**Product:** a vibratory bowl feeder for small stamped steel brackets.

**Who needs it and why**
- Assembly plants that now pick brackets out of boxes by hand.
- They tip in a heap and want single brackets, all in one attitude, at the start of their line.

**The bracket**
- U-shaped, 40 × 17 × 14 mm, sheet 1.6 mm, 13 g. The web is 15 mm long and the two legs 40 mm.
- It must leave lengthwise, open side down.

**Targets**
- At least 25 correct brackets a minute.
- Holds a 4 kg fill.
- Wrong-way brackets return to the heap unaided.
- Operators can adjust the sorting with hand tools.
- Fits a space 700 × 700 mm and 450 mm high, without its cable.
- Whole machine at most 75 kg.
- At most a tenth of the shaking force reaches the bench.

**It must fit**
- The customer's bench, with M6 screws.
- The line's track, which is made to suit our outlet but must start 280 to 360 mm above the bench. Feed is clockwise.
- Our standard controller: 0–250 V AC, 60–200 Hz, 26 VA, with a track-full input that stops the feeder.
- Our other bowls, which sit on a 390 mm round seat and can use an M16 centre bolt.
- Compressed air, if wanted: 4 mm tube, 6 bar at most.

**Surroundings and safety**
- Indoors, dry, 0–40 °C, running whole shifts.
- IEC 60204-1: the plug's pins must fall below 60 V within 1 s of unplugging.

**Business**
- 120 a year, at a middle price.
- We have sheet-metal, welding and machine shops. Foundries, moulders, forges, spinners, spring makers, platers and trade catalogues are within reach.

---

**What the stroke has to do**

Twenty-five brackets a minute, end to end, are only 25 × 40 = 1,000 mm/min, or 17 mm/s. Most brackets will arrive the wrong way up, so I want the file to move at 50 mm/s or more. Then one in three has to be right.

The bowl must twist and lift together. I choose ±0.12° of twist on springs that lean 15° at radius 142. At the wall the track then swings ±0.41 mm, and it lifts 142 × 0.0021 × tan 15° = 0.08 mm. At 95 Hz, my estimate for the tooled bowl, that lift gives 2.9 g, so the brackets leave the track on each stroke.

**Driving it with 26 VA**

Electromagnets are the usual drive. I estimate that I need 9.2 N m at the peak. Magnets pull only one way, so at radius 142 they must swing between 0 and 130 N. Across a 1 mm gap that stores 0.13 J, which at 60 Hz takes about 49 VA. The controller has 26.

Piezo ceramics need no gap. I use six plates, 62 × 48 × 1.4 mm and 72 nF each, so 432 nF in all. At 250 V and 120 Hz they draw 81 mA, or 20 VA. They are bonded in pairs to three steel resonator plates 10.5 mm thick; one ceramic lengthens while the other shortens, and the steel bends. Under each lies 0.5 mm of glass laminate, because the steel is earthed. Polyurethane seals the ceramics and their solder joints.

Ceramic bends very little, so a softer leaf spring, 2.66 mm thick, sits above each resonator and enlarges the movement at resonance. The leaf is free over 38 mm between its clamps. Its outer edge, at radius 176, moves 0.38 mm. Even if the leaf took all of that, the stress would be 3 × 206,000 × 2.66 × 0.38 / 38² = about 435 N/mm². I allow 460 for milled edges. That margin is thin, and the sum leaves out the leaf's twist, so the full fatigue stress has to be worked out before release. Laser-cut edges are brittle, so the leaf is cut oversize and milled all round. Aluminium shims on both faces keep its ends from fretting on steel.

**Something heavy to push against**

The base must stay nearly still while the bowl moves. In grey iron I estimate it at 42 kg. In aluminium it would weigh about 16 kg, no more than the top plate and tooled bowl that it has to hold against. Machined from a steel slab 440 mm across and 89 high, it would start at 106 kg. So it is sand cast, with draft, and with machining stock only on the underside, cover spigot, wiring pad and three spring seats.

Four bonded rubber mounts carry it. At 65 kg each takes 160 N, and at 210 N/mm sags 0.76 mm, which puts the machine at 18 Hz on its mounts. At 95 Hz about 4% of the vertical force gets through.

The top plate is cast in aluminium, because it moves. Its rim is turned to 390 mm and its centre is threaded M16, for the other bowls. This bowl has a skirt bored to 390.4 mm after welding, and three M10 clamps hold it. It can be turned to face the line before they are tightened.

**Up inside, down outside**

The bowl is 394 mm inside. Its floor falls outward at 14°, so that the last brackets still slide to the track when shaken. The track is 32 mm wide, banked 7°, and climbs a little over one and a half turns. Its turns are 55 mm apart, so a bracket standing on end, 40 mm, passes under the next one.

I could sort inside the bowl, where rejects fall straight back. But the sorting lanes must run downhill, from about 354 to 307 mm above the bench, and the track lies at those heights. The lanes would have to sit inside it, and with some 50 mm of width they would leave an opening of only 230 mm. So the file crosses the rim and is sorted outside, over a pan of 280 mm radius.

The gates come in this order:
- A strip inside the wall sweeps off brackets that ride on others.
- The neck across the rim is 25 mm wide. Two rows need 34, so the second has less than half its width supported.
- A ledge 9.5 mm wide carries open-side-down brackets astride. Their legs are 13.8 mm apart inside.
- A plate banked 21° slides low brackets under a guide rail, set about 16 mm above it. A bracket lying flat is 14 high and one on its side is 17. The rail moves on two M5 screws.
- On the last strip, banked 25°, a rail 4 mm high catches the inner leg of a bracket that is open side down. The others slide off.

From there to the exit a low wall and a cover close the lane's low side and top, 16 mm high inside. A 14 mm bracket can lift 2 mm, and would need 3.6 to clear the rail. An air jet blows along the feed and helps the file on; it sorts nothing.

Rejects travel round the pan with 31 mm of headroom under the arms that carry the lanes, enough for two layers, and re-enter through a low window. A curved baffle inside keeps the heap away from it.

**Making 120 a year**

No die pays at this number. The bowl is stainless steel 304, mostly 1.9 mm sheet, laser cut, rolled and TIG welded. A cast aluminium bowl would need a pattern, and stamped edges would score it. Banked lanes are strip rolled on edge, and the floor is spun. Lanes join flush or step down along the feed, so that no edge catches a bracket. A counterweight, 12.7 mm thick, opposite the heavy tooling brings the centre of gravity back to the axis.

Ceramics, mounts, screws, terminal block, cord clamp, plug, throttle fitting and band clamps are bought.

**Nothing live within reach**

The ceramics hold a charge. A 470 kΩ resistor across the supply drains them from 354 to 60 V in 0.47 × 0.432 × ln(354/60) = 0.36 s, and costs 0.13 W while running. The base has its own earth screw. A rolled steel cover closes the drive's sides, and needs a tool to open.

**Putting it together**

The feet and mounts go on the base first. Each resonator is bonded, potted and bolted to its leaf on the bench, then screwed to its seat. Wiring and electrical tests follow, then the cover. The top plate is centred in a jig and the upper spring screws are tightened through its notches. The bowl is welded, and its skirt and seat machined in one set-up; then it is tooled and clamped on.

**Check against the brief**

- 25 a minute: to be tested. It depends on how many brackets arrive the right way up.
- Lengthwise, open side down: sorted so by the last rail; to be tested.
- 4 kg fill: the drive is sized for 5 kg; stroke with a full bowl, and whether so high a heap spills over the baffle, to be tested. If it does, the baffle must be higher.
- Rejects return unaided: to be tested with real brackets.
- Hand adjustment: met with 4 and 3 mm hex keys, at the guide rail (18 mm up, 0.4 down) and at a hold-down over the last strip (2 mm each way).
- Space: met, 589 × about 540 × 407 mm in 700 × 700 × 450.
- Mass: met, about 65 kg by estimate, against 75.
- Force on the bench: about 4% vertically by estimate, against 10%; the twist's share has still to be worked out; to be tested.
- Bench: met, with 7 mm slots for M6 in all four feet.
- Line's track: met, the rail's top is at 321 mm, within 280 to 360, and feed is clockwise. The brackets leave tilted by 25°, so the line's track must start at that tilt.
- Controller: 20 VA of 26 at the nominal 72 nF, but not yet shown: soft ceramics draw more at full voltage and when warm, so the current has to be measured. Resonance is estimated at 120 Hz bare and 95 Hz tooled, inside its range; to be tested.
- Other bowls: met, 390 mm rim and M16 thread.
- Air: met, push-in fitting for 4 mm tube, rated 10 bar against 6.
- Discharge: met, 0.36 s against 1 s.
- Surroundings: met for dry rooms only, since the top plate's notches are open; the springs' life over whole shifts is to be tested. For 0–40 °C the glued ceramics and the mounts have yet to be checked.
- Price: not costed; castings and ceramics need quotes first.

Weak spots that stay open: if the bowl runs on against a full line, waiting brackets overlap their ends and leave nested, so the track-full input has to be connected. Its sensor isn't in the model yet; the buyer must be asked whether the line brings one. A second row on the neck is balanced close to the edge, and may need a narrower strip after trials. The cord clamp holds about 130 N by friction, by estimate, against a 100 N pull, so the first one is pull-tested. A cracked ceramic means a new resonator, so a bonded spare has to be offered.

design.py (build123d, millimetres) builds the pieces and their assembly, and ends with product, the parts list, where each made piece names the folder of its shop programs. Its other words: bodies: what moves as one, the first standing still; joins: how the copies of a body hold; joints: a tree, each at 0 in the pose drawn; after: joints that move first; holds_by: the pair that keeps a setting, or hand, or load; lifts_off: kept on by its weight, or free to be pulled out; stops: copies that meet at the end of a range; springs: their two ends; cables: drawn only; order: each copy with the way it comes from, and how far; show: about six seconds of the product at work; comes_out: pulls right out; along: threaded on before the wire is fixed; prop: only held or worked on; yearly: how many are made in a year; spec: the ratings, loads, sizes and flows of such a product; turn: leaves its place by turning; drives: what moves each axis; tools: tool points with their payload; harnesses: wires and cables with their ends, holds and runs, cut to length. Part 1 of 4:

FILE: design.py
"""Piezoelectric vibratory bowl feeder, 390 size, clockwise, tooled for small U-brackets."""
import math
from typing import NamedTuple

from build123d import *

# Angles run anticlockwise from +x. Pairs of angles are given along the feed, which runs clockwise. Heights are above the table.

# Stock
SHEET, PLATE, PAD_PLATE, WEIGHT_PLATE = 1.9, 3.04, 4.76, 12.7
BEND_R, ROD_CHAMFER, ROOT_GAP = 4, 0.5, 0.05
THREAD_PITCH = {4: 0.7, 5: 0.8, 8: 1.25, 10: 1.5, 16: 2}  # ISO 261 coarse
CLEARANCE = {4: 4.5, 5: 5.5, 8: 9, 10: 11}  # ISO 273 medium
WASHERS = {4: (4.3, 9, 0.8), 5: (5.3, 10, 1), 10: (10.5, 20, 2)}  # ISO 7089: bore, outside, thickness

# Feet
FEET, FOOT_ANGLE, FOOT_CIRCLE_R, FOOT_SWIVEL = 4, 15, 190, -6
FOOT_HEEL_R, FOOT_TIP_R = 20, 12
FOOT_SLOT_AT, FOOT_SLOT_LENGTH, FOOT_SLOT_W = 50, 30, 7  # for M6 bench screws
MOUNT_D, MOUNT_H, MOUNT_PLATE, MOUNT_STUD, MOUNT_NUT, MOUNT_BUSH_D = 30, 20, 2, 30, 7, 12.5
FOOT_STUD_LENGTH = 9
LOCK_WASHERS = {4: (4.1, 7.6, 0.9), 8: (8.1, 14.8, 2)}  # DIN 127 B: bore, outside, thickness

# Base
BASE_R, BASE_EDGE_R = 220, 218.5
BASE_Z = PLATE + MOUNT_H
BASE_EDGE_Z, BASE_SHOULDER_Z = 66.5, 70
SPIGOT_Z, WELL_R, WELL_Z = 83, 158, 46
SPIGOT_LEAD_IN = 1.5
NUT_POCKET_Z, NUT_POCKET_APEX, NUT_POCKET_R, NUT_POCKET_DRAFT, NUT_POCKET_FILLET = 39, 162, 28, 5, 5
SPOT_FACE_D, NUT_SEAT_Z = 20, NUT_POCKET_Z - 2
CABLE_ANGLE, CABLE_HOLE_AT, CABLE_HOLE_D = 30, 138, 10
LUG_X, LUG_BACK, LUG_Z, LUG_CORNER = (102, 181), 27, 112, 8
WIRING_PAD_R, WIRING_PAD_Z, LIFTING_HOLE_AT = 80, 50, 62
DRAFT, CAST_STOCK, CAST_FILLET, CAST_EDGE = 2, 4, 4, 2

# Cover
COVER_R, COVER_T, COVER_TOP = 189.5, 1.21, 221
SPIGOT_R = COVER_R - COVER_T
SEAM_ANGLE, SEAM_GAP = -93.7, 6.5
SEAM_STRIP_W, SEAM_STRIP_T, SEAM_STRIP_Z = 22, 1, (93, 191)
COVER_TAB_ANGLES, COVER_TAB_H = (-90, -95), 9
BAND_ANGLES, BAND_W, BAND_T, BAND_HEIGHTS = (-68.5, -122), 11, 0.6, (80, 201)
WORM_ANGLE, WORM_R, WORM_D, WORM_HOUSING_LENGTH = -88.5, 194.7, 9, 20
WORM_CORE_D, WORM_SLOT_STEP, WORM_SLOTS, BAND_LAP = 7.6, 0.85, 13, (-85.8, -92)

# Spring stations: x outward, y up along the spring from its lowest screws, z out of its upper face
STATIONS, STATION_ANGLE, SPRING_R, SPRING_LEAN = 3, -30, 142, 15
SPRING_W, SPRING_END, SPRING_HOLE_PITCH = 68, 12, 36
SPRING_FOOT_Z, RESONATOR_SPAN, LEAF_SPAN = 98, 81, 62
SPRING_SPAN = RESONATOR_SPAN + LEAF_SPAN
RESONATOR_T, LEAF_T, SHIM_T, RETAINER_T, NUT_BAR_T = 10.5, 2.66, 0.91, 8, 12
LEAF_Z = -SHIM_T - LEAF_T  # both ends of a leaf lie between soft shims, so that it frets on no steel
LEAF_BACK = LEAF_Z - SHIM_T
SPRING_CORNER, BAR_EDGE_R = 2, 1  # rounded clamping edges keep the springs from fretting
SEAT_MARGIN = 2  # by which the milled seats pass the springs
SEAT_RELIEF = 8  # the step milled behind each lower seat, clear of the rear ceramic's potting
LEAF_WAIST, LEAF_NOTCH_W = 44, 30  # tunes the drive to about 120 Hz with a bare bowl, 95 Hz tooled
PIEZO_W, PIEZO_L, PIEZO_T = 62, 48, 1.4  # 72 nF each, and 253 V/mm at the peak of 250 V
INSULATOR_L, INSULATOR_T = 53, 0.5  # 3 mm of creepage from the bonded electrode to the steel
POTTING_T = 4.5  # 3 mm of resin over the ceramic
LEAD_D, LEAD_ROOT, SOLDER_D, SOLDER_H = 1.35, 9, 3.5, 1.6
PAD_X, PAD_PITCH, PAD_W, PAD_GAP, ELECTRODE_T = -28, 8, 5, 1.5, 0.05  # the two solder pads
BIG_SCREW_LENGTH, BASE_THREAD_DEPTH, TOP_THREAD_DEPTH = 35, 20, 24
STROKE = 0.12  # degrees each way between bowl and base: the track swings 0.4 mm and lifts 0.08 mm
STROKE_LEAD = 2 * math.pi * SPRING_R * math.tan(math.radians(SPRING_LEAN))

# Top plate and bowl clamps
TOP_R, TOP_Z, TOP_T, TOP_CHAMFER, TOP_THREAD = 195, 252, 28, 1, 16
TOP_WEB, TOP_HUB_R, TOP_RIM_R, TOP_RIB, TOP_SEAT_BACK = 12, 30, 160, 14, -24
NOTCH_X, NOTCH_R = 92, 8
CLAMP_ANGLE, CLAMP_R, CLAMP_W, CLAMP_H, CLAMP_STEP, CLAMP_HEEL = -57, 222, 25, 24, 6, 5
CLAMP_Z = TOP_Z - TOP_T + CLAMP_H / 2
CLAMP_BORE_D, CLAMP_BORE_DEPTH, CLAMP_RELIEF = 17.5, 11, 5

# Bowl
SKIRT_IN, SKIRT_Z, SEAT_RING_RADII = TOP_R + 0.2, 242, (180, 201)
SEAT_STOCK = 1.5  # skirt and seat ring are bored and faced by this much once the bowl is welded
SKIRT_R, SEAT_RING_Z = SKIRT_IN - SEAT_STOCK + PAD_PLATE, TOP_Z - SEAT_STOCK
WALL_IN, WALL_Z = 197.1, SEAT_RING_Z + PAD_PLATE
WALL_R, RIM_Z = WALL_IN + SHEET, 374
WINDOW_ANGLES, WINDOW_SKEW, WINDOW_Z = (-148, -200), 5, (276.4, 299.5)
WINDOW_END_TOP = 310.5  # the lintel rises with the track, so that two parts pass one on the other
FLOOR_Z, FLOOR_SLOPE, FLOOR_CROWN_R = 275.5, 14, 15  # steep enough for the last parts to slide out to the track
TRACK_R, TRACK_W, TRACK_PITCH, TRACK_BANK, TRACK_TURNS = WALL_IN - ROOT_GAP, 32, 55, 7, 2
TRACK_START, PICK_UP_START, PICK_UP_PITCH, PICK_UP_LET_IN, PICK_UP_Z = -100, -10, 96, 10, FLOOR_Z - 0.3
PICK_UP_W = 31.75  # it rises past the floor's edge
RISER_START, RISER_SWEEP = -23, 69
BAFFLE_POINTS, BAFFLE_TOP, BAFFLE_FEATHER = ((TRACK_R - 0.25, 260), (150, 176), (141.5, 135)), (294, 324), 4
BAFFLE_CONTACTS = (4, 30, 56)  # degrees from its root at which its top edge meets the track's underside
RIM_WALL_START, RIM_WALL_TOP = -77.5, 396
NOTCH_END, NECK_NOTCH, NECK_NOTCH_Z = 82, (69.5, 62), 373
STRIP_ANGLES, STRIP_TOP, STRIP_SCREWS, STRIP_SCREW_Z = (-24, -79), 378.5, (-29.5, -36.5), 370
STRIP_TAIL_R, STRIP_TAIL_SWEEP, STRIP_TAIL_TOP, STRIP_GAP = 70, 52, 388, 18.5
WIPER_ANGLE, WIPER_W, WIPER_Z, WIPER_PLATE_Z, WIPER_SCREWS = 1, 20, (361, 407), 376, (384.5, 396)
WIPER_R = math.sqrt(WALL_IN**2 - (WIPER_W / 2) ** 2)

# Outlet: the flare wall swings out on a larger circle, and these angles are about its centre
OUTLET_START, OUTLET_END, OUTLET_PITCH = 137, 76, 20
FLARE_OFFSET, FLARE_ANGLES, FLARE_TOP, FLARE_Z = 32, (OUTLET_START + 1, 27.5), 402.5, 364.5
FLARE_IN = WALL_R + FLARE_OFFSET
FLARE_STEP, FLARE_STEP_TOP, FLARE_END_TOP = 74.5, 397, 394
FLARE_STAY_ANGLE, FLARE_STAY_Z, FLARE_STAY_W = 41, (328, 350, 388), 12  # about the bowl's axis
NECK_END, NECK_W, NECK_Z, NECK_BANK = 51.5, 25, 370, 17
RAMP_INSET, RAMP_R, RAMP_BANK, RAMP_STEP = 13, 190, 14, 0.6

# Return pan and side pocket
PAN_R, PAN_Z, PAN_TOP = 280, 275, 316.5
PAN_IN, PAN_FLOOR_Z = PAN_R - SHEET, PAN_Z + SHEET
PAN_START, PAN_END_TOP = 60, 345
GUSSET_ANGLES, GUSSET_R, GUSSET_Z, GUSSET_TOE = (*range(34, -127, -40), -172, -198), 271, 257, 3  # keep the pan from flapping
GUARD_END, GUARD_TOP, GUARD_END_TOP, GUARD_CHAMFER = -49.3, 374, 367.5, 10  # the pan wall's tall part
POCKET_ANGLES, POCKET_RADII, POCKET_TOP = (-128, -164), (311, 316, 320), 310
POCKET_FOLD, POCKET_SLOPE, POCKET_FLOOR_INSET = ((PAN_IN, POCKET_ANGLES[0]), (271, -170)), 6, SHEET + 0.3
POCKET_BACK_TOP, POCKET_BACK_HOLE_D, POCKET_BACK_HOLES = 298, 4, ((35, 294), (43, 287))  # from its inner end, and height
RETURN_R, RETURN_END, RETURN_TOP, RETURN_NOSE = 291, -202, (306, 314), 16
RETURN_IN = RETURN_R - SHEET
DAM_POINTS, DAM_H = ((RETURN_IN - 1.25, -175), (240, -184), (WALL_IN - 1, -196)), POCKET_BACK_TOP - PAN_FLOOR_Z

# Outer tooling
LEDGE_R, LEDGE_W, LEDGE_Z, LEDGE_BANK, LEDGE_PITCH, LEDGE_ANGLES = 231, 9.5, 354.3, 10, -30, (22, -42.5)
LEDGE_OFFSET, LEDGE_OFFSET_ANGLE = 5, -27
KEEL_ANGLES, KEEL_R, KEEL_FOOT, KEEL_TIP_H = (-6.2, -40), LEDGE_R - (LEDGE_W - SHEET) / 2, 16, 3
LEDGE_ARM_ANGLE, LEDGE_ARM_R, LEDGE_ARM_W, LEDGE_ARM_Z = -7.5, 235, 22, 333
KEEL_Z = LEDGE_ARM_Z + PLATE
LEDGE_ROD = ((234, -3.2), (208, -35.5))
THIN_ROD_D, THICK_ROD_D = 4, 5
GAUGE_W, GAUGE_STEP, GAUGE_ANGLES = 25, 0.1, (-25, -75)  # about the fence's centre; it carries the outer track's cone inward
GAUGE_ARM_ANGLE, GAUGE_ARM_R, GAUGE_STAY_ANGLE, GAUGE_STAY_R = -68, 258, -34, 232
FENCE_R, FENCE_OFFSET, FENCE_OFFSET_ANGLE = 278, 10, 130
FENCE_ANGLES, FENCE_Z = (-37, -131.5), (319.5, 346)
FENCE_STEP, FENCE_LOW_Z = -107.5, (300, 339)
FENCE_TAB_ANGLE = -48.5
FENCE_SCREWS, FENCE_SCREW_Z, FENCE_SCREW_HOLE, FENCE_SINK_D = (-114.1, -118.3), 311, 6.5, 9
SPACER_ANGLES, SPACER_Z = (-112.5, -120), (303, 315)
SPACER_SINK_D = 5.6  # room for the screws' heads
OUTER_TRACK_W, OUTER_TRACK_Z, OUTER_TRACK_BANK, OUTER_TRACK_PITCH, OUTER_TRACK_ANGLES = 29, 316, 21, -9, (-38, -104)  # about the fence's centre
LIP_W, LIP_BANK = 6, -65
ARM_Z, ARM_R = 308, 262  # rejects pass under the arms two deep
RAIL_R, RAIL_Z, RAIL_ANGLES, RAIL_LEAD_IN, RAIL_TAIL = 242, (341, 357.5), (-53, -98), 58, 61
FLANGE_EDGE = ((212.5, -50.5), (216, -65), (222, -79.5))
BRACKET_ANGLES, BRACKET_W, BRACKET_REACH, BRACKET_Z = (-56, -91.3), 16, 36.5, 311  # about the fence's centre
BRACKET_SLOT_Z, BRACKET_SCREW_Z, BRACKET_PAD_W, BRACKET_PAD_Z = (321.5, 344.5), 339.5, 15, (321, 345.5)
TOP_GUIDE_ANGLE, TOP_GUIDE_Z, TOP_GUIDE_SLOPE = -109, 347.5, 9
TOP_ARM_W, TOP_ARM_LENGTH, TOP_TAB_W, TOP_TAB_ENDS, TOP_GUIDE_SCREW = 19, 26, 16, (3, 62), (14, -2)
TOP_GUIDE_IN, TOP_GUIDE_R, TOP_GUIDE_SWEEP = 231, 269, 10
BLADE_R, BLADE_H = 254.5, 4  # the discharge rail
BLADE_LEAD_IN, BLADE_TIP_H = 90, 0.7
DISCHARGE_LENGTH, SHELF_ARM_AT, BRACE_AT, BRACE_Z, SHELF_SEAT_R = 130, 22, 95, 297, 268
SELECTOR_R, SELECTOR_W, SELECTOR_Z, SELECTOR_BANK, SELECTOR_ANGLES = 273.5, 27, 307.5, 25, (-128, -195)
CHUTE_START, CHUTE_INSET, CHUTE_H, CHUTE_COVER_W = -170, 8, 16, 26  # a part can lift by 2 in it, and would need 3.6 to leave the rail
ENTRY_R, ENTRY_W, ENTRY_START = 269, 24, -106  # the selector's start inside the fence
BACK_LEDGE_IN, BACK_LEDGE_START = 236.5, -147
TRACK_ARM_ANGLE, RAIL_ARM_ANGLE = -109, -165.5
POST_R, POST_TOP, FINGER_R, FINGER_ROOT_Z, FINGER_H = 228, 351, 263.5, 344, 4.5
SIDE_ROD, SIDE_ROD_Z = ((266.5, -156), (261.5, -169.5)), 333
HOLD_ANGLE, HOLD_W, HOLD_R, HOLD_Z, HOLD_SCREWS, HOLD_TRAVEL = -159, 14, 251, (337.5, 387), (351.5, 366), 2
HOLD_PAD_Z, HOLD_SLOT_L = (343, 373), 2 * HOLD_TRAVEL + 4
HOLD_ROD_R, HOLD_ROD_END = 250.5, -164.5
WIPER_ROD = ((225, -144), (287, -153))
JET_ANGLE, JET_R, JET_Z, JET_LEAN = -174, 210.5, 347, 8
JET_BLOCK_W, JET_BLOCK_H, JET_BLOCK_FRONT = 12, 24, 16
AIR_PORT, AIR_PORT_DEPTH, AIR_PASSAGE_D = 5, 6, 2.5
NOZZLE_D, NOZZLE_BORE, NOZZLE_DROP, NOZZLE_SEAT_D, NOZZLE_SEAT = 3, 1.6, 19, 3.1, 6
NOZZLE_LENGTH, NOZZLE_BEND, NOZZLE_BEND_R, NOZZLE_TIP = 10, 60, 7, 6  # it ends short of a part that is pushed up the bank
THROTTLE_OFFSET, THROTTLE_TOP, AIR_TUBE_D = 10, 27.5, 4

# Counterweight: it brings the tooled bowl's centre of gravity onto the axis
BALANCE_ANGLE, BALANCE_Z, BALANCE_H, BALANCE_SWEEP, BALANCE_PAD_SWEEP = 90, 312, 90, 39, 18
BALANCE_STUD_PITCH, BALANCE_STUD_LENGTH, BALANCE_HOLE = 50, 25, 10

# Workpiece
WORK_L, WORK_W, WORK_H, WORK_T = 40, 17, 14, 1.6
WORK_WEB, WORK_EAR, WORK_EAR_Z, WORK_EDGE, WORK_HOLE, WORK_RELIEF = 15, 11, 6.5, 24, 4, 3
WORK_R = 175  # lying across the track, one end at the wall
CLIMBING_WORK, RING_WORK = (-252.5, -352.5, -511), 121  # angles along the track
RING_WORK_TILT = 0.55  # its inner end lies on the cone
OUTLET_WORK, NECK_WORK = (209, 129), (208.5, 64.5)  # radius and angle about the flare's centre
FLOOR_WORK, GAUGE_WORK = (124, 47), (238, -61.5)
POCKET_WORK, POCKET_WORK_TURN = (272, -158.5), 80
DISCHARGE_WORK_AT, DISCHARGE_WORK_INSET = 60, 18

# Wiring in the base's well, along the cable's way out
CABLE_D, CORD_CLAMP_AT, EARTH_AT = 5.1, 68, (26, -30)
CORD_CLAMP_L, CORD_CLAMP_W, CORD_CLAMP_T, CORD_SCREW_PITCH = 16, 26, 6, 16  # each half
CORD_RIBS, CORD_RIB_PITCH, CORD_RIB_W, CORD_RIB_BORE = 4, 3.5, 1.5, 4.4  # the ribs squeeze the cable by 14%
JACKET_END = (44, 0, 8)  # bent up, clear of the iron
WIRING_THREAD_DEPTH = 10
GROMMET_BORE, GROMMET_LENGTH, GROMMET_FLANGE_D, GROMMET_FLANGE_T = 6.5, 6, 14, 2
EARTH_LUG_T = 0.8
LEAD_CLIP_D, LEAD_CLIP_AT = 3, 68
CLIP_W, CLIP_T, CLIP_SCREW_AT, CLIP_END = 10, 1.2, 10, 15
BLOCK_L, BLOCK_POLE_W, BLOCK_H, BLOCK_FLANGE_W, BLOCK_FLANGE_T, BLOCK_SCREW_PITCH = 29, 19, 18, 12, 2.4, 50
BLOCK_OUTLETS_X, BLOCK_FEED_X, BLOCK_OUTLET_D, BLOCK_FEED_D = (4, -1, -6, -11), 10, 3.2, 4.6  # a row for each station and one for the bleed resistor
BLOCK_BAR_Z, BLOCK_BAR_W, BLOCK_BAR_T, BLOCK_WALL = 12, 14, 1, 1.5
BLEED_AT, BLEED_L, BLEED_W, BLEED_H, BLEED_TAB = (-38, -52), 22, 11, 10, 6  # the bleed resistor's case, and how far it lies from its screw
BLEED_LEAD_PITCH = 5
CABLE_LOOP = ((160, 305), (225, 260), (254, 213), (264, 164), (260, 134), (249, 107), (215, 84))
PLUG_AT, PLUG_D, PLUG_LENGTH = (40, 330), 23.5, 50

UP = (Align.CENTER, Align.CENTER, Align.MIN)
DOWN = (Align.CENTER, Align.CENTER, Align.MAX)
FLIP = Rot(180, 0, 0)
FACE_DOWN = Pos(0, 0, WORK_H) * FLIP
FAR = 400


# Places

def polar(r, angle, centre=(0, 0)):
    return (centre[0] + r * math.cos(math.radians(angle)), centre[1] + r * math.sin(math.radians(angle)))


def bearing(point, centre=(0, 0)):
    return math.degrees(math.atan2(point[1] - centre[1], point[0] - centre[0]))


def arc_through(*places):
    """Centre, radius and end angles of the arc through three places, each a radius and an angle."""
    arc = Edge.make_three_point_arc(*[polar(*p) for p in places])
    centre = (arc.arc_center.X, arc.arc_center.Y)
    return centre, arc.radius, [bearing(polar(*p), centre) % 360 for p in places[::2]]


def facing(angle, r=0, z=0, centre=(0, 0)):
    """An upright plane that looks outward: x anticlockwise, y up."""
    return Plane((*polar(r, angle, centre), z), x_dir=polar(1, angle + 90), z_dir=polar(1, angle))


def radial(angle, z=0):
    """An upright plane through the axis: x outward, y up, z along the feed."""
    return Plane((0, 0, z), x_dir=polar(1, angle), z_dir=polar(1, angle - 90))


def sloping(angle, r, z, slope=0):
    """A place whose x points outward and falls by the slope."""
    return Rot(0, 0, angle) * Pos(r, 0, z) * Rot(0, slope, 0)


def lying(ends, z):
    """The place of a level rod between two places."""
    start, end = (Vector(*polar(*p), z) for p in ends)
    return Plane(start, x_dir=(0, 0, 1), z_dir=end - start).location


class Lane(NamedTuple):
    """A strip that is rolled on edge, falls outward by its bank and runs clockwise. r and z place its upper outer edge at the start; a tail runs straight on."""
    r: float
    z: float
    width: float
    bank: float
    start: float
    end: float
    pitch: float = 0
    centre: tuple = (0, 0)
    tail: float = 0

    @property
    def place(self):
        return Pos(*self.centre, self.z) * Rot(0, 0, self.start)

    @property
    def inner(self):
        return self.r - self.width * math.cos(math.radians(self.bank))

    def top(self, r, angle):
        return self.z + self.pitch * (self.start - angle) / 360 + (self.r - r) * math.tan(math.radians(self.bank))

    def underside(self, r, angle):
        return self.top(r, angle) - SHEET / math.cos(math.radians(self.bank))

    def own(self, r, angle):
        """A place about the bowl's axis, as radius and angle about the lane's centre."""
        return math.dist(polar(r, angle), self.centre), bearing(polar(r, angle), self.centre)

    def seat(self, r, angle):
        """A place on its face, x outward."""
        rise = math.degrees(math.atan(self.pitch / (2 * math.pi * r)))
        return Pos(self.centre) * sloping(angle, r, self.top(r, angle), self.bank) * Rot(-rise, 0, 0)


def reach_to(r, offset, angle):
    """How far an off-centre circle lies from the axis, at an angle from its offset."""
    along, across = polar(offset, angle)
    return along + math.sqrt(r**2 - across**2)


def fence_radius(angle, r=FENCE_R):
    return reach_to(r, FENCE_OFFSET, angle - FENCE_OFFSET_ANGLE)


FLARE_CENTRE, FENCE_CENTRE = polar(-FLARE_OFFSET, OUTLET_START), polar(FENCE_OFFSET, FENCE_OFFSET_ANGLE)
STRIP_TAIL_CENTRE = polar(WALL_IN - STRIP_TAIL_R, STRIP_ANGLES[1])

# The parts' way, from the floor to the discharge
FLOOR_RING = Lane(TRACK_R, FLOOR_Z, TRACK_W, TRACK_BANK, PICK_UP_START - PICK_UP_LET_IN, PICK_UP_START - PICK_UP_LET_IN / 2 - 180)
PICK_UP = Lane(TRACK_R, PICK_UP_Z, PICK_UP_W, TRACK_BANK, PICK_UP_START, TRACK_START, PICK_UP_PITCH)
TRACK = Lane(TRACK_R, PICK_UP.top(TRACK_R, TRACK_START), TRACK_W, TRACK_BANK, TRACK_START, OUTLET_START - 360 * TRACK_TURNS, TRACK_PITCH)
OUTLET = Lane(FLARE_IN - ROOT_GAP, TRACK.top(WALL_R, TRACK.end), TRACK_W, TRACK_BANK, OUTLET_START, OUTLET_END, OUTLET_PITCH, FLARE_CENTRE)
NECK = Lane(OUTLET.r, NECK_Z, NECK_W, NECK_BANK, OUTLET_END, NECK_END, 0, FLARE_CENTRE)
LEDGE = Lane(LEDGE_R, LEDGE_Z, LEDGE_W, LEDGE_BANK, *LEDGE_ANGLES, LEDGE_PITCH, polar(LEDGE_OFFSET, LEDGE_OFFSET_ANGLE))
LIP_RISE = -math.sin(math.radians(LIP_BANK))
LIP = Lane(FENCE_R - SHEET - ROOT_GAP - SHEET * LIP_RISE, OUTER_TRACK_Z + LIP_W * LIP_RISE, LIP_W, LIP_BANK, *OUTER_TRACK_ANGLES, OUTER_TRACK_PITCH, FENCE_CENTRE)
OUTER_TRACK = LIP._replace(r=LIP.inner, z=OUTER_TRACK_Z, width=OUTER_TRACK_W, bank=OUTER_TRACK_BANK)
GAUGE = Lane(OUTER_TRACK.inner - ROOT_GAP, OUTER_TRACK.top(OUTER_TRACK.inner, GAUGE_ANGLES[0]) + GAUGE_STEP, GAUGE_W, OUTER_TRACK_BANK, *GAUGE_ANGLES,
             OUTER_TRACK_PITCH, FENCE_CENTRE)
SELECTOR = Lane(SELECTOR_R, SELECTOR_Z, SELECTOR_W, SELECTOR_BANK, *SELECTOR_ANGLES)
ENTRY = Lane(ENTRY_R, SELECTOR.top(ENTRY_R, 0), ENTRY_W, SELECTOR_BANK, ENTRY_START, SELECTOR.start)
CHUTE_FOOT = polar(SHEET - CHUTE_INSET, -SELECTOR_BANK, (SELECTOR_R, SELECTOR_Z))
CHUTE_WALL = Lane(*CHUTE_FOOT, CHUTE_H, SELECTOR_BANK + 90, CHUTE_START, SELECTOR.end, tail=DISCHARGE_LENGTH)
CHUTE_COVER = Lane(*polar(CHUTE_H + SHEET, 90 - SELECTOR_BANK, CHUTE_FOOT), CHUTE_COVER_W, SELECTOR_BANK, CHUTE_START, SELECTOR.end, tail=DISCHARGE_LENGTH)
FLOOR_R = FLOOR_RING.inner - ROOT_GAP
FLOOR_EDGE_Z = FLOOR_RING.top(FLOOR_R, 0)
BLADE_Z, BACK_LEDGE_Z = SELECTOR.top(BLADE_R - SHEET, 0), SELECTOR.underside(SELECTOR.inner, 0) - ROOT_GAP
RISER_R = TRACK.inner + ROOT_GAP
RISER_Z = FLOOR_RING.top(RISER_R, RISER_START)
BACK_LEDGE_R = SELECTOR.inner - SHEET * math.sin(math.radians(SELECTOR_BANK))

BAFFLE_CENTRE, BAFFLE_R, BAFFLE_ANGLES = arc_through(*BAFFLE_POINTS)
BAFFLE_ROOT = facing(BAFFLE_POINTS[0][1] - BAFFLE_FEATHER / 2, TRACK_R * math.cos(math.radians(BAFFLE_FEATHER / 2)) + 0.03)
POCKET_EDGE = list(zip(POCKET_RADII, (POCKET_ANGLES[0], sum(POCKET_ANGLES) / 2, POCKET_ANGLES[1])))
POCKET_CENTRE, POCKET_R, _ = arc_through(*POCKET_EDGE)
POCKET_PLACE = Pos(polar(*POCKET_FOLD[0])) * sloping(bearing(polar(*POCKET_FOLD[1]), polar(*POCKET_FOLD[0])) + 90, 0, PAN_FLOOR_Z, -POCKET_SLOPE)
POCKET_BACK = Plane((*polar(*POCKET_FOLD[1]), PAN_Z), x_dir=Vector(polar(*POCKET_EDGE[-1])) - Vector(polar(*POCKET_FOLD[1])), y_dir=(0, 0, 1))
POCKET_BACK_L = math.dist(polar(*POCKET_EDGE[-1]), polar(*POCKET_FOLD[1]))
POCKET_BACK_SKEW = math.radians(bearing(tuple(POCKET_BACK.x_dir)) - POCKET_ANGLES[1])
RETURN_START = bearing(tuple(POCKET_BACK.z_dir)) + math.degrees(math.acos((POCKET_BACK.origin.dot(POCKET_BACK.z_dir) + SHEET) / RETURN_IN)) - 360
SPRING_FOOT = Pos(SPRING_R, -SPRING_SPAN / 2 * math.sin(math.radians(SPRING_LEAN)), SPRING_FOOT_Z) * Rot(90 - SPRING_LEAN, 0, 0)
STATION_TURNS = [Rot(0, 0, STATION_ANGLE + 360 / STATIONS * k) for k in range(STATIONS)]
STATION_PLACES = [turn * SPRING_FOOT for turn in STATION_TURNS]
INSULATOR_PLACES = [place * Pos(0, RESONATOR_SPAN / 2) * face for place in STATION_PLACES for face in (Pos(0, 0, RESONATOR_T), FLIP)]  # front, rear
PIEZO_PLACES = [place * Pos(0, 0, INSULATOR_T) for place in INSULATOR_PLACES]
SPRING_HOLES = (-SPRING_HOLE_PITCH / 2, SPRING_HOLE_PITCH / 2)
IN_BASE, IN_TOP_PLATE = Pos(0, 0, -BASE_Z), Pos(0, 0, TOP_T - TOP_Z)  # from the table to the castings' undersides
TOP_SEAT = SPRING_FOOT * Pos(0, SPRING_SPAN) * FLIP
FOOT_PLACES = [sloping(FOOT_ANGLE + 360 / FEET * k, FOOT_CIRCLE_R, 0) for k in range(FEET)]
CLAMP_PLACES = [facing(CLAMP_ANGLE + 360 / STATIONS * k, TOP_R, CLAMP_Z).location for k in range(STATIONS)]
RAMP_ENDS = [lane.seat(lane.r - inset, angle) * Pos(0, side * gap, side * RAMP_STEP)  # each joint steps down along the feed
             for lane, inset, angle, side, gap in ((NECK, RAMP_INSET, NECK.end, -1, 0.4), (LEDGE, LEDGE_W / 2, LEDGE.start, 1, 0))]
RAMP_CHORD = RAMP_ENDS[1].position - RAMP_ENDS[0].position
RAMP_PLACE = Plane(RAMP_ENDS[0].position, x_dir=RAMP_CHORD, y_dir=Vector(0, 0, 1).cross(RAMP_CHORD)).location * Rot(-RAMP_BANK, 0, 0)
TOP_GUIDE_PLACE = sloping(TOP_GUIDE_ANGLE, WALL_R, TOP_GUIDE_Z - SHEET - PLATE, TOP_GUIDE_SLOPE)
BRACKET_PLACES = [facing(a, FENCE_R, BRACKET_SCREW_Z, FENCE_CENTRE).location for a in BRACKET_ANGLES]
SPACER_PLACE = sloping(sum(SPACER_ANGLES) / 2, PAN_IN, SPACER_Z[0])
WIPER_PLACE = facing(WIPER_ANGLE, WIPER_R, WIPER_Z[1]).location
HOLD_PLACE = facing(HOLD_ANGLE, WALL_R + PAD_PLATE, HOLD_Z[0]).location
JET_PLACE = sloping(JET_ANGLE, JET_R, JET_Z, JET_LEAN)
NOZZLE_PLACE = JET_PLACE * Pos(JET_BLOCK_FRONT - NOZZLE_SEAT, 0, -NOZZLE_DROP)
NOZZLE_END = Pos(NOZZLE_LENGTH, -NOZZLE_BEND_R) * Rot(0, 0, -NOZZLE_BEND) * Pos(NOZZLE_TIP, NOZZLE_BEND_R)
SHELF_PLACE = SELECTOR.seat(SELECTOR_R, SELECTOR.end)
DISCHARGE_PLACE = SHELF_PLACE * Pos(-DISCHARGE_WORK_INSET, -DISCHARGE_WORK_AT)
BALANCE_PLACE = sloping(BALANCE_ANGLE, 0, BALANCE_Z)
BALANCE_STUDS = [facing(0, WALL_R + PAD_PLATE, side * BALANCE_STUD_PITCH / 2).location for side in (-1, 1)]
WELL = sloping(CABLE_ANGLE, 0, WIRING_PAD_Z)
BLOCK_SCREW_PLACES = [WELL * Pos(0, side * BLOCK_SCREW_PITCH / 2) for side in (-1, 1)]
BLEED_PLACE = WELL * Pos(BLEED_AT)
GROMMET_PLACE = sloping(CABLE_ANGLE, CABLE_HOLE_AT, WELL_Z)
LIFTING_PLACES = [WELL * Pos(0, side * LIFTING_HOLE_AT) for side in (-1, 1)]
EARTH_PLACE = WELL * Pos(*EARTH_AT)
CORD_CLAMP_PLACE = WELL * Pos(CORD_CLAMP_AT, 0, CORD_CLAMP_T)
CORD_SCREW_PLACES = [WELL * Pos(CORD_CLAMP_AT, side * CORD_SCREW_PITCH / 2) for side in (-1, 1)]
LEAD_CLIP_PLACES = [turn * Pos(LEAD_CLIP_AT, 0, WIRING_PAD_Z) * Rot(0, 0, 90) for turn in STATION_TURNS]
CLIP_SCREW_PLACES = [place * Pos(CLIP_SCREW_AT, 0) for place in LEAD_CLIP_PLACES]
WIRING_SCREW_PLACES = [*CLIP_SCREW_PLACES, *CORD_SCREW_PLACES, *BLOCK_SCREW_PLACES, BLEED_PLACE, EARTH_PLACE]


# Sketches and features that several pieces share

def sector(inner, outer, start, end, centre=(0, 0)):
    """Part of a ring."""
    angles = (start, (start + end) / 2, end)
    with BuildSketch() as sketch:
        with BuildLine():
            for r in (inner, outer):
                ThreePointArc(*[polar(r, a, centre) for a in angles])
            for a in (start, end):
                Line(polar(inner, a, centre), polar(outer, a, centre))
        make_face()
    return sketch.sketch


def wedge(start, end, centre=(0, 0)):
    """All that lies between two angles."""
    return sector(20, FAR, start, end, centre)


def tangent(inner, outer, angle, length):
    """The straight run that leaves a ring at an angle: along the feed, or against it if the length is negative."""
    with BuildSketch() as sketch:
        with Locations(Rot(0, 0, angle) * Pos((inner + outer) / 2, -length / 2)):
            Rectangle(outer - inner, abs(length))
    return sketch.sketch


def outline(*points):
    """A polygon in the sketch at hand, whichever way round its corners are listed."""
    area = sum(a[0] * b[1] - b[0] * a[1] for a, b in zip(points, points[1:] + points[:1]))
    return Polygon(*(points if area > 0 else points[::-1]), align=None)


def stand(sketch, low, high, mode=Mode.ADD):
    """Extrudes a plan view between two heights."""
    extrude(sketch.moved(Pos(0, 0, low)), amount=high - low, dir=(0, 0, 1), mode=mode)


def trim(plane, *points, reach=15):
    """Cuts a corner off a rolled strip, square to the strip."""
    with BuildSketch(plane) as corner:
        outline(*points)
    extrude(corner.sketch, amount=reach, both=True, mode=Mode.SUBTRACT)


def tapped(d, depth):
    """A blind tapped hole along -z at each place at hand; the core drill goes three pitches deeper."""
    pitch = THREAD_PITCH[d]
    Cylinder(d / 2, depth, align=DOWN, mode=Mode.SUBTRACT)
    Cylinder((d - pitch) / 2, depth + 3 * pitch, align=DOWN, mode=Mode.SUBTRACT)


def climb(section, sweep_angle, pitch):
    """Sweeps a section in the xz plane clockwise round the axis, rising by the pitch."""
    if pitch:
        path = Edge.make_helix(abs(pitch), abs(pitch) * sweep_angle / 360, section.bounding_box().center().X, lefthand=pitch > 0)
        sweep(section, path=path if pitch > 0 else path.rotate(Axis.X, 180), is_frenet=True)
    else:
        revolve(section, axis=-Axis.Z, revolution_arc=sweep_angle)


def lane_strip(lane):
    """Starts on +x, its upper outer edge at z = 0."""
    with BuildSketch(Plane.XZ) as section:
        with Locations(Pos(lane.r, 0) * Rot(0, 0, -lane.bank)):
            Rectangle(lane.width, SHEET, align=Align.MAX)
    with BuildPart() as strip:
        climb(section.sketch, lane.start - lane.end, lane.pitch)
        if lane.tail:
            extrude(section.sketch.rotate(Axis.Z, lane.end - lane.start), amount=lane.tail)
    return strip.part


def flat_plate(thickness, *points):
    with BuildPart() as plate:
        with BuildSketch():
            outline(*points)
        extrude(amount=thickness)
    return plate.part


def under(lane, angle, *radii):
    """Corners of an upright arm that touch a lane's underside."""
    return [(r, lane.underside(*lane.own(r, angle)) - ROOT_GAP) for r in radii]


def arm_plate(low, *corners):
    return flat_plate(PLATE, *[(r, z - low) for r, z in corners])


def ring(bore, outside, height):
    with BuildPart() as part:
        with BuildSketch():
            Circle(outside / 2)
            Circle(bore / 2, mode=Mode.SUBTRACT)
        extrude(amount=height)
    return part.part


def rod(d, ends):
    with BuildPart() as part:
        Cylinder(d / 2, round(math.dist(*[polar(*p) for p in ends])), align=UP)
        chamfer(part.edges().filter_by(GeomType.CIRCLE), ROD_CHAMFER)
    return part.part


def angle_section(corner, upright, reach):
    """A bent angle in the yz plane: its outer corner, and how far its legs run from there along y and z."""
    y, z = corner
    inside = (y + math.copysign(PLATE, upright), z + math.copysign(PLATE, reach))
    with BuildSketch(Plane.YZ) as section:
        outline(corner, (y + upright, z), (y + upright, inside[1]), inside, (inside[0], z + reach), (y, z + reach))
        fillet(section.vertices().sort_by_distance((*inside, 0))[0], BEND_R)
        fillet(section.vertices().sort_by_distance((*corner, 0))[0], BEND_R + PLATE)
    return section.sketch


# Base and feet

# What the lathe takes off the casting, as radius and height
SPIGOT_CUT = ((BASE_R, BASE_SHOULDER_Z), (SPIGOT_R, BASE_SHOULDER_Z), (SPIGOT_R, SPIGOT_Z - SPIGOT_LEAD_IN),
              (SPIGOT_R - SPIGOT_LEAD_IN - 1, SPIGOT_Z + 1), (BASE_R, SPIGOT_Z + 1))
WIRING_PAD_CUT = ((0, WIRING_PAD_Z), (WIRING_PAD_R + CAST_FILLET, WIRING_PAD_Z), (WIRING_PAD_R + CAST_FILLET, SPIGOT_Z), (0, SPIGOT_Z))


def spring_lug():
    """Carries a spring's seat; its front leans as the spring does."""
    front = Plane(IN_BASE * SPRING_FOOT * Pos(0, 0, CAST_STOCK))
    with BuildPart() as lug:
        with BuildSketch():
            with Locations((LUG_X[0], LUG_BACK)):
                Rectangle(LUG_X[1] - LUG_X[0], SPRING_SPAN, align=(Align.MIN, Align.MAX))
        extrude(amount=LUG_Z - BASE_Z, taper=DRAFT)
        split(bisect_by=front, keep=Keep.BOTTOM)
        fillet([edge for edge in lug.edges() if edge.bounding_box().size.Z > 1], LUG_CORNER)
        fillet(lug.edges().group_by(Axis.Z)[-1], CAST_EDGE)
    return lug.part


def nut_pocket():
    """The room for a support's nut, its floor on z = 0 and the nut at the origin."""
    depth, apex = LUG_Z - NUT_POCKET_Z, NUT_POCKET_APEX - FOOT_CIRCLE_R
    with BuildPart() as pocket:
        with BuildSketch(Plane.XY.offset(depth)) as vee:
            outline((apex, 0), (apex + 70, -70), (apex + 70, 70))
            fillet(vee.vertices().sort_by(Axis.X)[0], NUT_POCKET_R)
            offset(amount=depth * math.tan(math.radians(NUT_POCKET_DRAFT)), kind=Kind.INTERSECTION)
        extrude(amount=-depth, taper=NUT_POCKET_DRAFT)
        fillet(pocket.edges().group_by(Axis.Z)[0], NUT_POCKET_FILLET)
    return pocket.part


def base_casting():
    """The base as cast, with stock on underside, spigot, wiring pad and spring seats."""
    lean, pad_top, collar = math.tan(math.radians(DRAFT)), WIRING_PAD_Z + CAST_STOCK, SPIGOT_R + CAST_STOCK
    rim, lip, corner, pad_foot = (BASE_EDGE_R, BASE_EDGE_Z), (WELL_R + 2, SPIGOT_Z), (WELL_R, WELL_Z), (WIRING_PAD_R + 1, WELL_Z)
    lug, pocket = spring_lug(), nut_pocket()
    with BuildPart() as casting:
        with BuildSketch(Plane.XZ.shift_origin((0, 0, -BASE_Z))) as section:
            outline((0, BASE_Z - CAST_STOCK), (BASE_R + CAST_STOCK * lean, BASE_Z - CAST_STOCK), rim, (collar + 0.5, BASE_SHOULDER_Z), (collar, SPIGOT_Z),
                    lip, corner, pad_foot, (WIRING_PAD_R, pad_top), (0, pad_top))
            for place, r in ((rim, 1), (lip, CAST_EDGE), (corner, 2 * CAST_FILLET), (pad_foot, CAST_FILLET), ((collar, BASE_SHOULDER_Z), CAST_FILLET)):
                fillet(section.vertices().sort_by_distance((*place, 0))[0], r)
        revolve(axis=Axis.Z)
        add([lug.moved(turn) for turn in STATION_TURNS])
        fillet(casting.edges(Select.NEW), CAST_FILLET)
        add([pocket.moved(IN_BASE * place * Pos(0, 0, NUT_POCKET_Z)) for place in FOOT_PLACES], mode=Mode.SUBTRACT)
    return casting.part


def make_base():
    casting = base_casting()
    with BuildPart() as base:
        add(casting)
        split(bisect_by=Plane.XY)
        with BuildSketch(Plane.XZ.shift_origin((0, 0, -BASE_Z))):
            outline(*SPIGOT_CUT)
            outline(*WIRING_PAD_CUT)
        revolve(axis=Axis.Z, mode=Mode.SUBTRACT)
        with Locations(*[IN_BASE * place * Pos(0, 0, NUT_POCKET_Z) for place in FOOT_PLACES]):
            CounterBoreHole(CLEARANCE[8] / 2, SPOT_FACE_D / 2, NUT_POCKET_Z - NUT_SEAT_Z)
        with Locations(Pos(polar(CABLE_HOLE_AT, CABLE_ANGLE)) * FLIP):  # passage for the cable
            CounterSinkHole(CABLE_HOLE_D / 2, CABLE_HOLE_D / 2 + 1, WELL_Z, 90)
        with Locations(*[IN_BASE * place for place in LIFTING_PLACES]):  # M10 for DIN 580 eye bolts
            Hole(10 / 2)
        with Locations(*[IN_BASE * place for place in STATION_PLACES]):  # milled seats
            with Locations((0, -SPRING_END - SEAT_MARGIN)):
                Box(2 * SPRING_W, 4 * SPRING_END, 3 * CAST_STOCK, align=(Align.CENTER, Align.MIN, Align.MIN), mode=Mode.SUBTRACT)
            with Locations((0, SPRING_END, -SEAT_RELIEF)):
                Box(2 * SPRING_W, SPRING_END, 2 * SEAT_RELIEF, align=(Align.CENTER, Align.MIN, Align.MIN), mode=Mode.SUBTRACT)
            with GridLocations(SPRING_HOLE_PITCH, 0, 2, 1):
                tapped(10, BASE_THREAD_DEPTH)
        with Locations(*[IN_BASE * place for place in WIRING_SCREW_PLACES]):
            tapped(4, WIRING_THREAD_DEPTH)
    return base.part


def make_foot_plate():
    tip = FOOT_SLOT_AT + FOOT_SLOT_LENGTH / 2
    flank = math.degrees(math.acos((FOOT_HEEL_R - FOOT_TIP_R) / tip))
    with BuildPart() as foot:
        with BuildSketch():
            Circle(FOOT_HEEL_R)
            with Locations((tip, 0)):
                Circle(FOOT_TIP_R)
            outline(polar(FOOT_HEEL_R, -flank), polar(FOOT_TIP_R, -flank, (tip, 0)), polar(FOOT_TIP_R, flank, (tip, 0)), polar(FOOT_HEEL_R, flank))
            with Locations((FOOT_SLOT_AT, 0)):
                SlotCenterToCenter(FOOT_SLOT_LENGTH, FOOT_SLOT_W, mode=Mode.SUBTRACT)
            Circle(8.1 / 2, mode=Mode.SUBTRACT)  # the stud is plug welded from below
        extrude(amount=PLATE)
    return foot.part


def make_mount_nut_plate():
    with BuildPart() as plate:
        Cylinder(MOUNT_D / 2, MOUNT_PLATE, align=UP)
        Cylinder(MOUNT_BUSH_D / 2, MOUNT_NUT + 1, align=UP)
        Cylinder(4, MOUNT_NUT, align=UP, mode=Mode.SUBTRACT)
    return plate.part


def make_mount_rubber():
    with BuildPart() as rubber:
        with Locations((0, 0, MOUNT_PLATE)):
            Cylinder(MOUNT_D / 2, MOUNT_H - 2 * MOUNT_PLATE, align=UP)
        Cylinder(MOUNT_BUSH_D / 2, MOUNT_NUT + 1, align=UP, mode=Mode.SUBTRACT)
    return rubber.part


def make_mount_stud_plate():
    with BuildPart() as plate:
        with Locations((0, 0, MOUNT_H)):
            Cylinder(MOUNT_D / 2, MOUNT_PLATE, align=DOWN)
            Cylinder(4, MOUNT_STUD, align=UP)
        chamfer(plate.edges().sort_by(Axis.Z)[-1], 0.8)
    return plate.part


# Cover

def make_cover():
    with BuildPart() as cover:
        with BuildSketch():
            Circle(COVER_R)
            Circle(COVER_R - COVER_T, mode=Mode.SUBTRACT)
            with Locations(sloping(SEAM_ANGLE, COVER_R, 0)):
                Rectangle(10, SEAM_GAP, mode=Mode.SUBTRACT)
        extrude(amount=COVER_TOP - BASE_SHOULDER_Z)
    return cover.part


def make_cover_tab():
    with BuildPart() as tab:
        stand(sector(COVER_R, COVER_R + COVER_T, *COVER_TAB_ANGLES), 0, COVER_TAB_H)
    return tab.part


def make_seam_strip():
    half = math.degrees(SEAM_STRIP_W / 2 / COVER_R)
    with BuildPart() as strip:
        stand(sector(COVER_R, COVER_R + SEAM_STRIP_T, half, -half), 0, SEAM_STRIP_Z[1] - SEAM_STRIP_Z[0])
        for side in (-1, 1):
            trim(facing(0, COVER_R), (side * 4, 0), (side * SEAM_STRIP_W, 0), (side * SEAM_STRIP_W, 8))
    return strip.part


def make_clamp_band():
    """The end that carries the housing."""
    with BuildPart() as band:
        stand(sector(COVER_R, COVER_R + BAND_T, BAND_ANGLES[0], BAND_LAP[1]), -BAND_W / 2, BAND_W / 2)
    return band.part


def make_clamp_tail():
    """The slotted end: it bridges the cover's seam and laps over the other end under the worm."""
    radii, edge, lap = [COVER_R + k * BAND_T for k in range(3)], SEAM_ANGLE - 1, BAND_LAP[1] - 0.2
    with BuildPart() as tail:
        with BuildSketch():
            add([sector(*radii[:2], edge, BAND_ANGLES[1]), sector(*radii[1:], BAND_LAP[0], lap)])
            outline(polar(radii[0], edge), polar(radii[1], edge), polar(radii[2], lap), polar(radii[1], lap))
        extrude(amount=BAND_W / 2, both=True)
        with BuildSketch(*[facing(WORM_ANGLE + WORM_SLOT_STEP * (2 - k), COVER_R) for k in range(WORM_SLOTS)]):
            SlotArc(Edge.make_three_point_arc((0.3, -2.6), (-0.1, 0), (0.3, 2.6)), 1.4)
        extrude(amount=2, both=True, mode=Mode.SUBTRACT)
    return tail.part

def make_clamp_housing():
    with BuildPart() as housing:
        with BuildSketch(Plane.XZ):
            with Locations((WORM_R, 0)):
                Circle(WORM_D / 2 + 0.8)
            with Locations((COVER_R + 2, 0)):
                RectangleRounded(5, BAND_W + 4, 1)
            with Locations((WORM_R, 0)):
                Circle(WORM_D / 2, mode=Mode.SUBTRACT)
        extrude(amount=WORM_HOUSING_LENGTH / 2, both=True)
        with BuildSketch(facing(0, COVER_R + 4)):  # the saddle's four crimped tabs
            with GridLocations(7.5, BAND_W + 1, 2, 2):
                SlotOverall(6, 2.2)
        extrude(amount=1.3)
        for r, width in ((COVER_R + BAND_T / 4, 2 * BAND_W), (COVER_R + 2 * BAND_T, BAND_W)):
            Cylinder(r, width, rotation=(0, 0, 180), mode=Mode.SUBTRACT)
    return housing.part


def make_clamp_worm():
    with BuildPart() as worm:
        Cylinder(WORM_CORE_D / 2, WORM_HOUSING_LENGTH)
        with Locations(*[(0, 0, k * COVER_R * math.radians(WORM_SLOT_STEP)) for k in range(-3, 3)]):  # the thread's turns
            Cylinder(WORM_D / 2 - 0.03, 0.9)
        with Locations((0, 0, WORM_HOUSING_LENGTH / 2)):
            Cylinder(WORM_D / 2 + 0.3, 3, align=UP)
        with BuildSketch(Plane.XY.offset(WORM_HOUSING_LENGTH / 2 + 3)):
            RegularPolygon(4, 6, major_radius=False)
        extrude(amount=5)
        with Locations((0, 0, WORM_HOUSING_LENGTH / 2 + 8)):
            Box(12, 1.2, 2, align=DOWN, mode=Mode.SUBTRACT)
    return worm.part


# Spring stations, top plate and clamps

def spring_bar(thickness, span=0, hole=CLEARANCE[10], corner=0):
    """A plate as wide as the springs, with a pair of holes at y = 0 and another at the span."""
    with BuildPart() as bar:
        with BuildSketch() as plan:
            with Locations((0, span / 2)):
                Rectangle(SPRING_W, span + 2 * SPRING_END)
                if corner:
                    fillet(plan.vertices(), corner)
                with GridLocations(SPRING_HOLE_PITCH, span, 2, 2 if span else 1):
                    Circle(hole / 2, mode=Mode.SUBTRACT)
        extrude(amount=thickness)
    return bar.part


def make_resonator_plate():
    return spring_bar(RESONATOR_T, RESONATOR_SPAN)


def make_piezo_insulator():
    """Glass laminate between a ceramic's live electrode and the earthed resonator."""
    with BuildPart() as sheet:
        Box(SPRING_W, INSULATOR_L, INSULATOR_T, align=UP)
    return sheet.part


def make_piezo_plate():
    """Pad 1, at -y, is the bonded electrode wrapped round the edge; pad 2 lies on the outer, positive one."""
    with BuildPart() as plate:
        Box(PIEZO_W, PIEZO_L, PIEZO_T, align=UP)
        with BuildSketch(Plane.XY.offset(PIEZO_T)):  # the bare gap between the electrodes
            with Locations((-PIEZO_W / 2, -PAD_PITCH / 2)):
                SlotCenterToCenter(PIEZO_W + 2 * PAD_X, PAD_W + 2 * PAD_GAP)
                SlotCenterToCenter(PIEZO_W + 2 * PAD_X, PAD_W, mode=Mode.SUBTRACT)
        extrude(amount=-ELECTRODE_T, mode=Mode.SUBTRACT)
        with Locations(*[(PAD_X, side * PAD_PITCH / 2, PIEZO_T) for side in (-1, 1)]):  # the solder joints and the roots of the leads
            Cylinder(SOLDER_D / 2, SOLDER_H, align=UP)
            with Locations(Pos(0, 0, SOLDER_H / 2) * Rot(0, -90, 0)):
                Cylinder(LEAD_D / 2, LEAD_ROOT, align=UP)
    return plate.part


def make_piezo_potting():
    """Seals a ceramic and its solder joints, and grips the roots of both leads."""
    plate = make_piezo_plate()
    with BuildPart() as potting:
        Box(SPRING_W, INSULATOR_L, POTTING_T, align=UP)
        add(plate, mode=Mode.SUBTRACT)
    return potting.part


def make_leaf_spring():
    with BuildPart() as leaf:
        add(spring_bar(LEAF_T, LEAF_SPAN, corner=SPRING_CORNER))
        with BuildSketch():  # the notch in the inner edge lets the leaf twist
            with Locations((-SPRING_W / 2, LEAF_SPAN / 2)):
                SlotOverall(2 * (SPRING_W - LEAF_WAIST), LEAF_NOTCH_W)
        extrude(amount=LEAF_T, mode=Mode.SUBTRACT)
    return leaf.part


def clamp_bar(thickness, hole):
    """A length of round-edged flat bar."""
    with BuildPart() as bar:
        add(spring_bar(thickness, hole=hole))
        fillet(bar.edges().filter_by(Axis.X), BAR_EDGE_R)
    return bar.part


def make_retainer():
    return clamp_bar(RETAINER_T, CLEARANCE[10])


def make_nut_bar():
    return clamp_bar(NUT_BAR_T, 10)


def make_shim():
    return spring_bar(SHIM_T, corner=SPRING_CORNER)


def top_plate_notch():
    """The room for a spring's upper end; the face that becomes its seat leans as the spring does."""
    seat = Plane(IN_TOP_PLATE * TOP_SEAT * Pos(0, 0, CAST_STOCK))
    with BuildPart() as notch:
        with BuildSketch(Plane.XY.offset(-CAST_STOCK)):
            with Locations((NOTCH_X, 0)):
                Rectangle(TOP_R, TOP_R, align=Align.MIN)
        extrude(amount=TOP_T + 2 * CAST_STOCK, taper=DRAFT)
        split(bisect_by=seat)
        fillet(notch.edges().sort_by_distance((NOTCH_X, 0, TOP_T / 2))[0], NOTCH_R)
    return notch.part


def top_plate_casting():
    """The top plate as cast, with stock on both faces, the rim and the spring seats."""
    notch, ceiling = top_plate_notch(), TOP_T - TOP_WEB
    height, r = TOP_T + 2 * CAST_STOCK, TOP_R + CAST_STOCK
    with BuildPart() as casting:
        with Locations((0, 0, TOP_T / 2)):
            Cone(r - height * math.tan(math.radians(DRAFT)), r, height)
        with BuildSketch(Plane.XY.offset(-CAST_STOCK)) as hollows:  # between hub, ribs, rim and spring seats
            Circle(TOP_RIM_R)
            Circle(TOP_HUB_R, mode=Mode.SUBTRACT)
            with Locations(*STATION_TURNS):
                Rectangle(TOP_R, TOP_RIB, align=(Align.MIN, Align.CENTER), mode=Mode.SUBTRACT)
                with Locations((NOTCH_X - TOP_RIB, TOP_SEAT_BACK)):
                    Rectangle(TOP_R, TOP_R, align=Align.MIN, mode=Mode.SUBTRACT)
            fillet([v for v in hollows.vertices() if abs(v.Y) > 1e-6], 2 * CAST_FILLET)
        extrude(amount=ceiling + CAST_STOCK, taper=DRAFT, mode=Mode.SUBTRACT)
        fillet(casting.edges().filter_by(Plane.XY).filter_by_position(Axis.Z, ceiling - 0.1, ceiling + 0.1), CAST_FILLET)
        add([notch.moved(turn) for turn in STATION_TURNS], mode=Mode.SUBTRACT)
    return casting.part


def make_top_plate():
    casting = top_plate_casting()
    with BuildPart() as plate:
        Cylinder(TOP_R, TOP_T, align=UP)
        chamfer(plate.edges().filter_by(GeomType.CIRCLE), TOP_CHAMFER)
        add(casting, mode=Mode.INTERSECT)
        with Locations(*[IN_TOP_PLATE * turn * TOP_SEAT for turn in STATION_TURNS]):  # milled seats
            with Locations((-SPRING_W / 2 - SEAT_MARGIN, 0)):
                Box(2 * SPRING_W, 2 * TOP_T, 2 * CAST_STOCK, align=(Align.MIN, Align.CENTER, Align.MIN), mode=Mode.SUBTRACT)
            with GridLocations(SPRING_HOLE_PITCH, 0, 2, 1):
                tapped(10, TOP_THREAD_DEPTH)
        with Locations(*[IN_TOP_PLATE * place for place in CLAMP_PLACES]):
            tapped(10, TOP_THREAD_DEPTH)
        Hole(TOP_THREAD / 2)  # ISO M16 for bowls with a centre bolt
    return plate.part


def make_bowl_clamp():
    depth, top, toe = CLAMP_R - TOP_R, CLAMP_H / 2, SKIRT_R - TOP_R
    with BuildPart() as clamp:  # the heel bears on the top plate, the toe on the bowl's skirt
        with BuildSketch(Plane.YZ):
            outline((-top, 0), (CLAMP_HEEL - top, 0), (CLAMP_HEEL - top, CLAMP_RELIEF), (top - CLAMP_STEP, CLAMP_RELIEF),
                    (top - CLAMP_STEP, toe), (top, toe), (top, depth), (-top, depth))
        extrude(amount=CLAMP_W / 2, both=True)
        with Locations((0, 0, depth)):
            CounterBoreHole(CLEARANCE[10] / 2, CLAMP_BORE_D / 2, CLAMP_BORE_DEPTH)
    return clamp.part
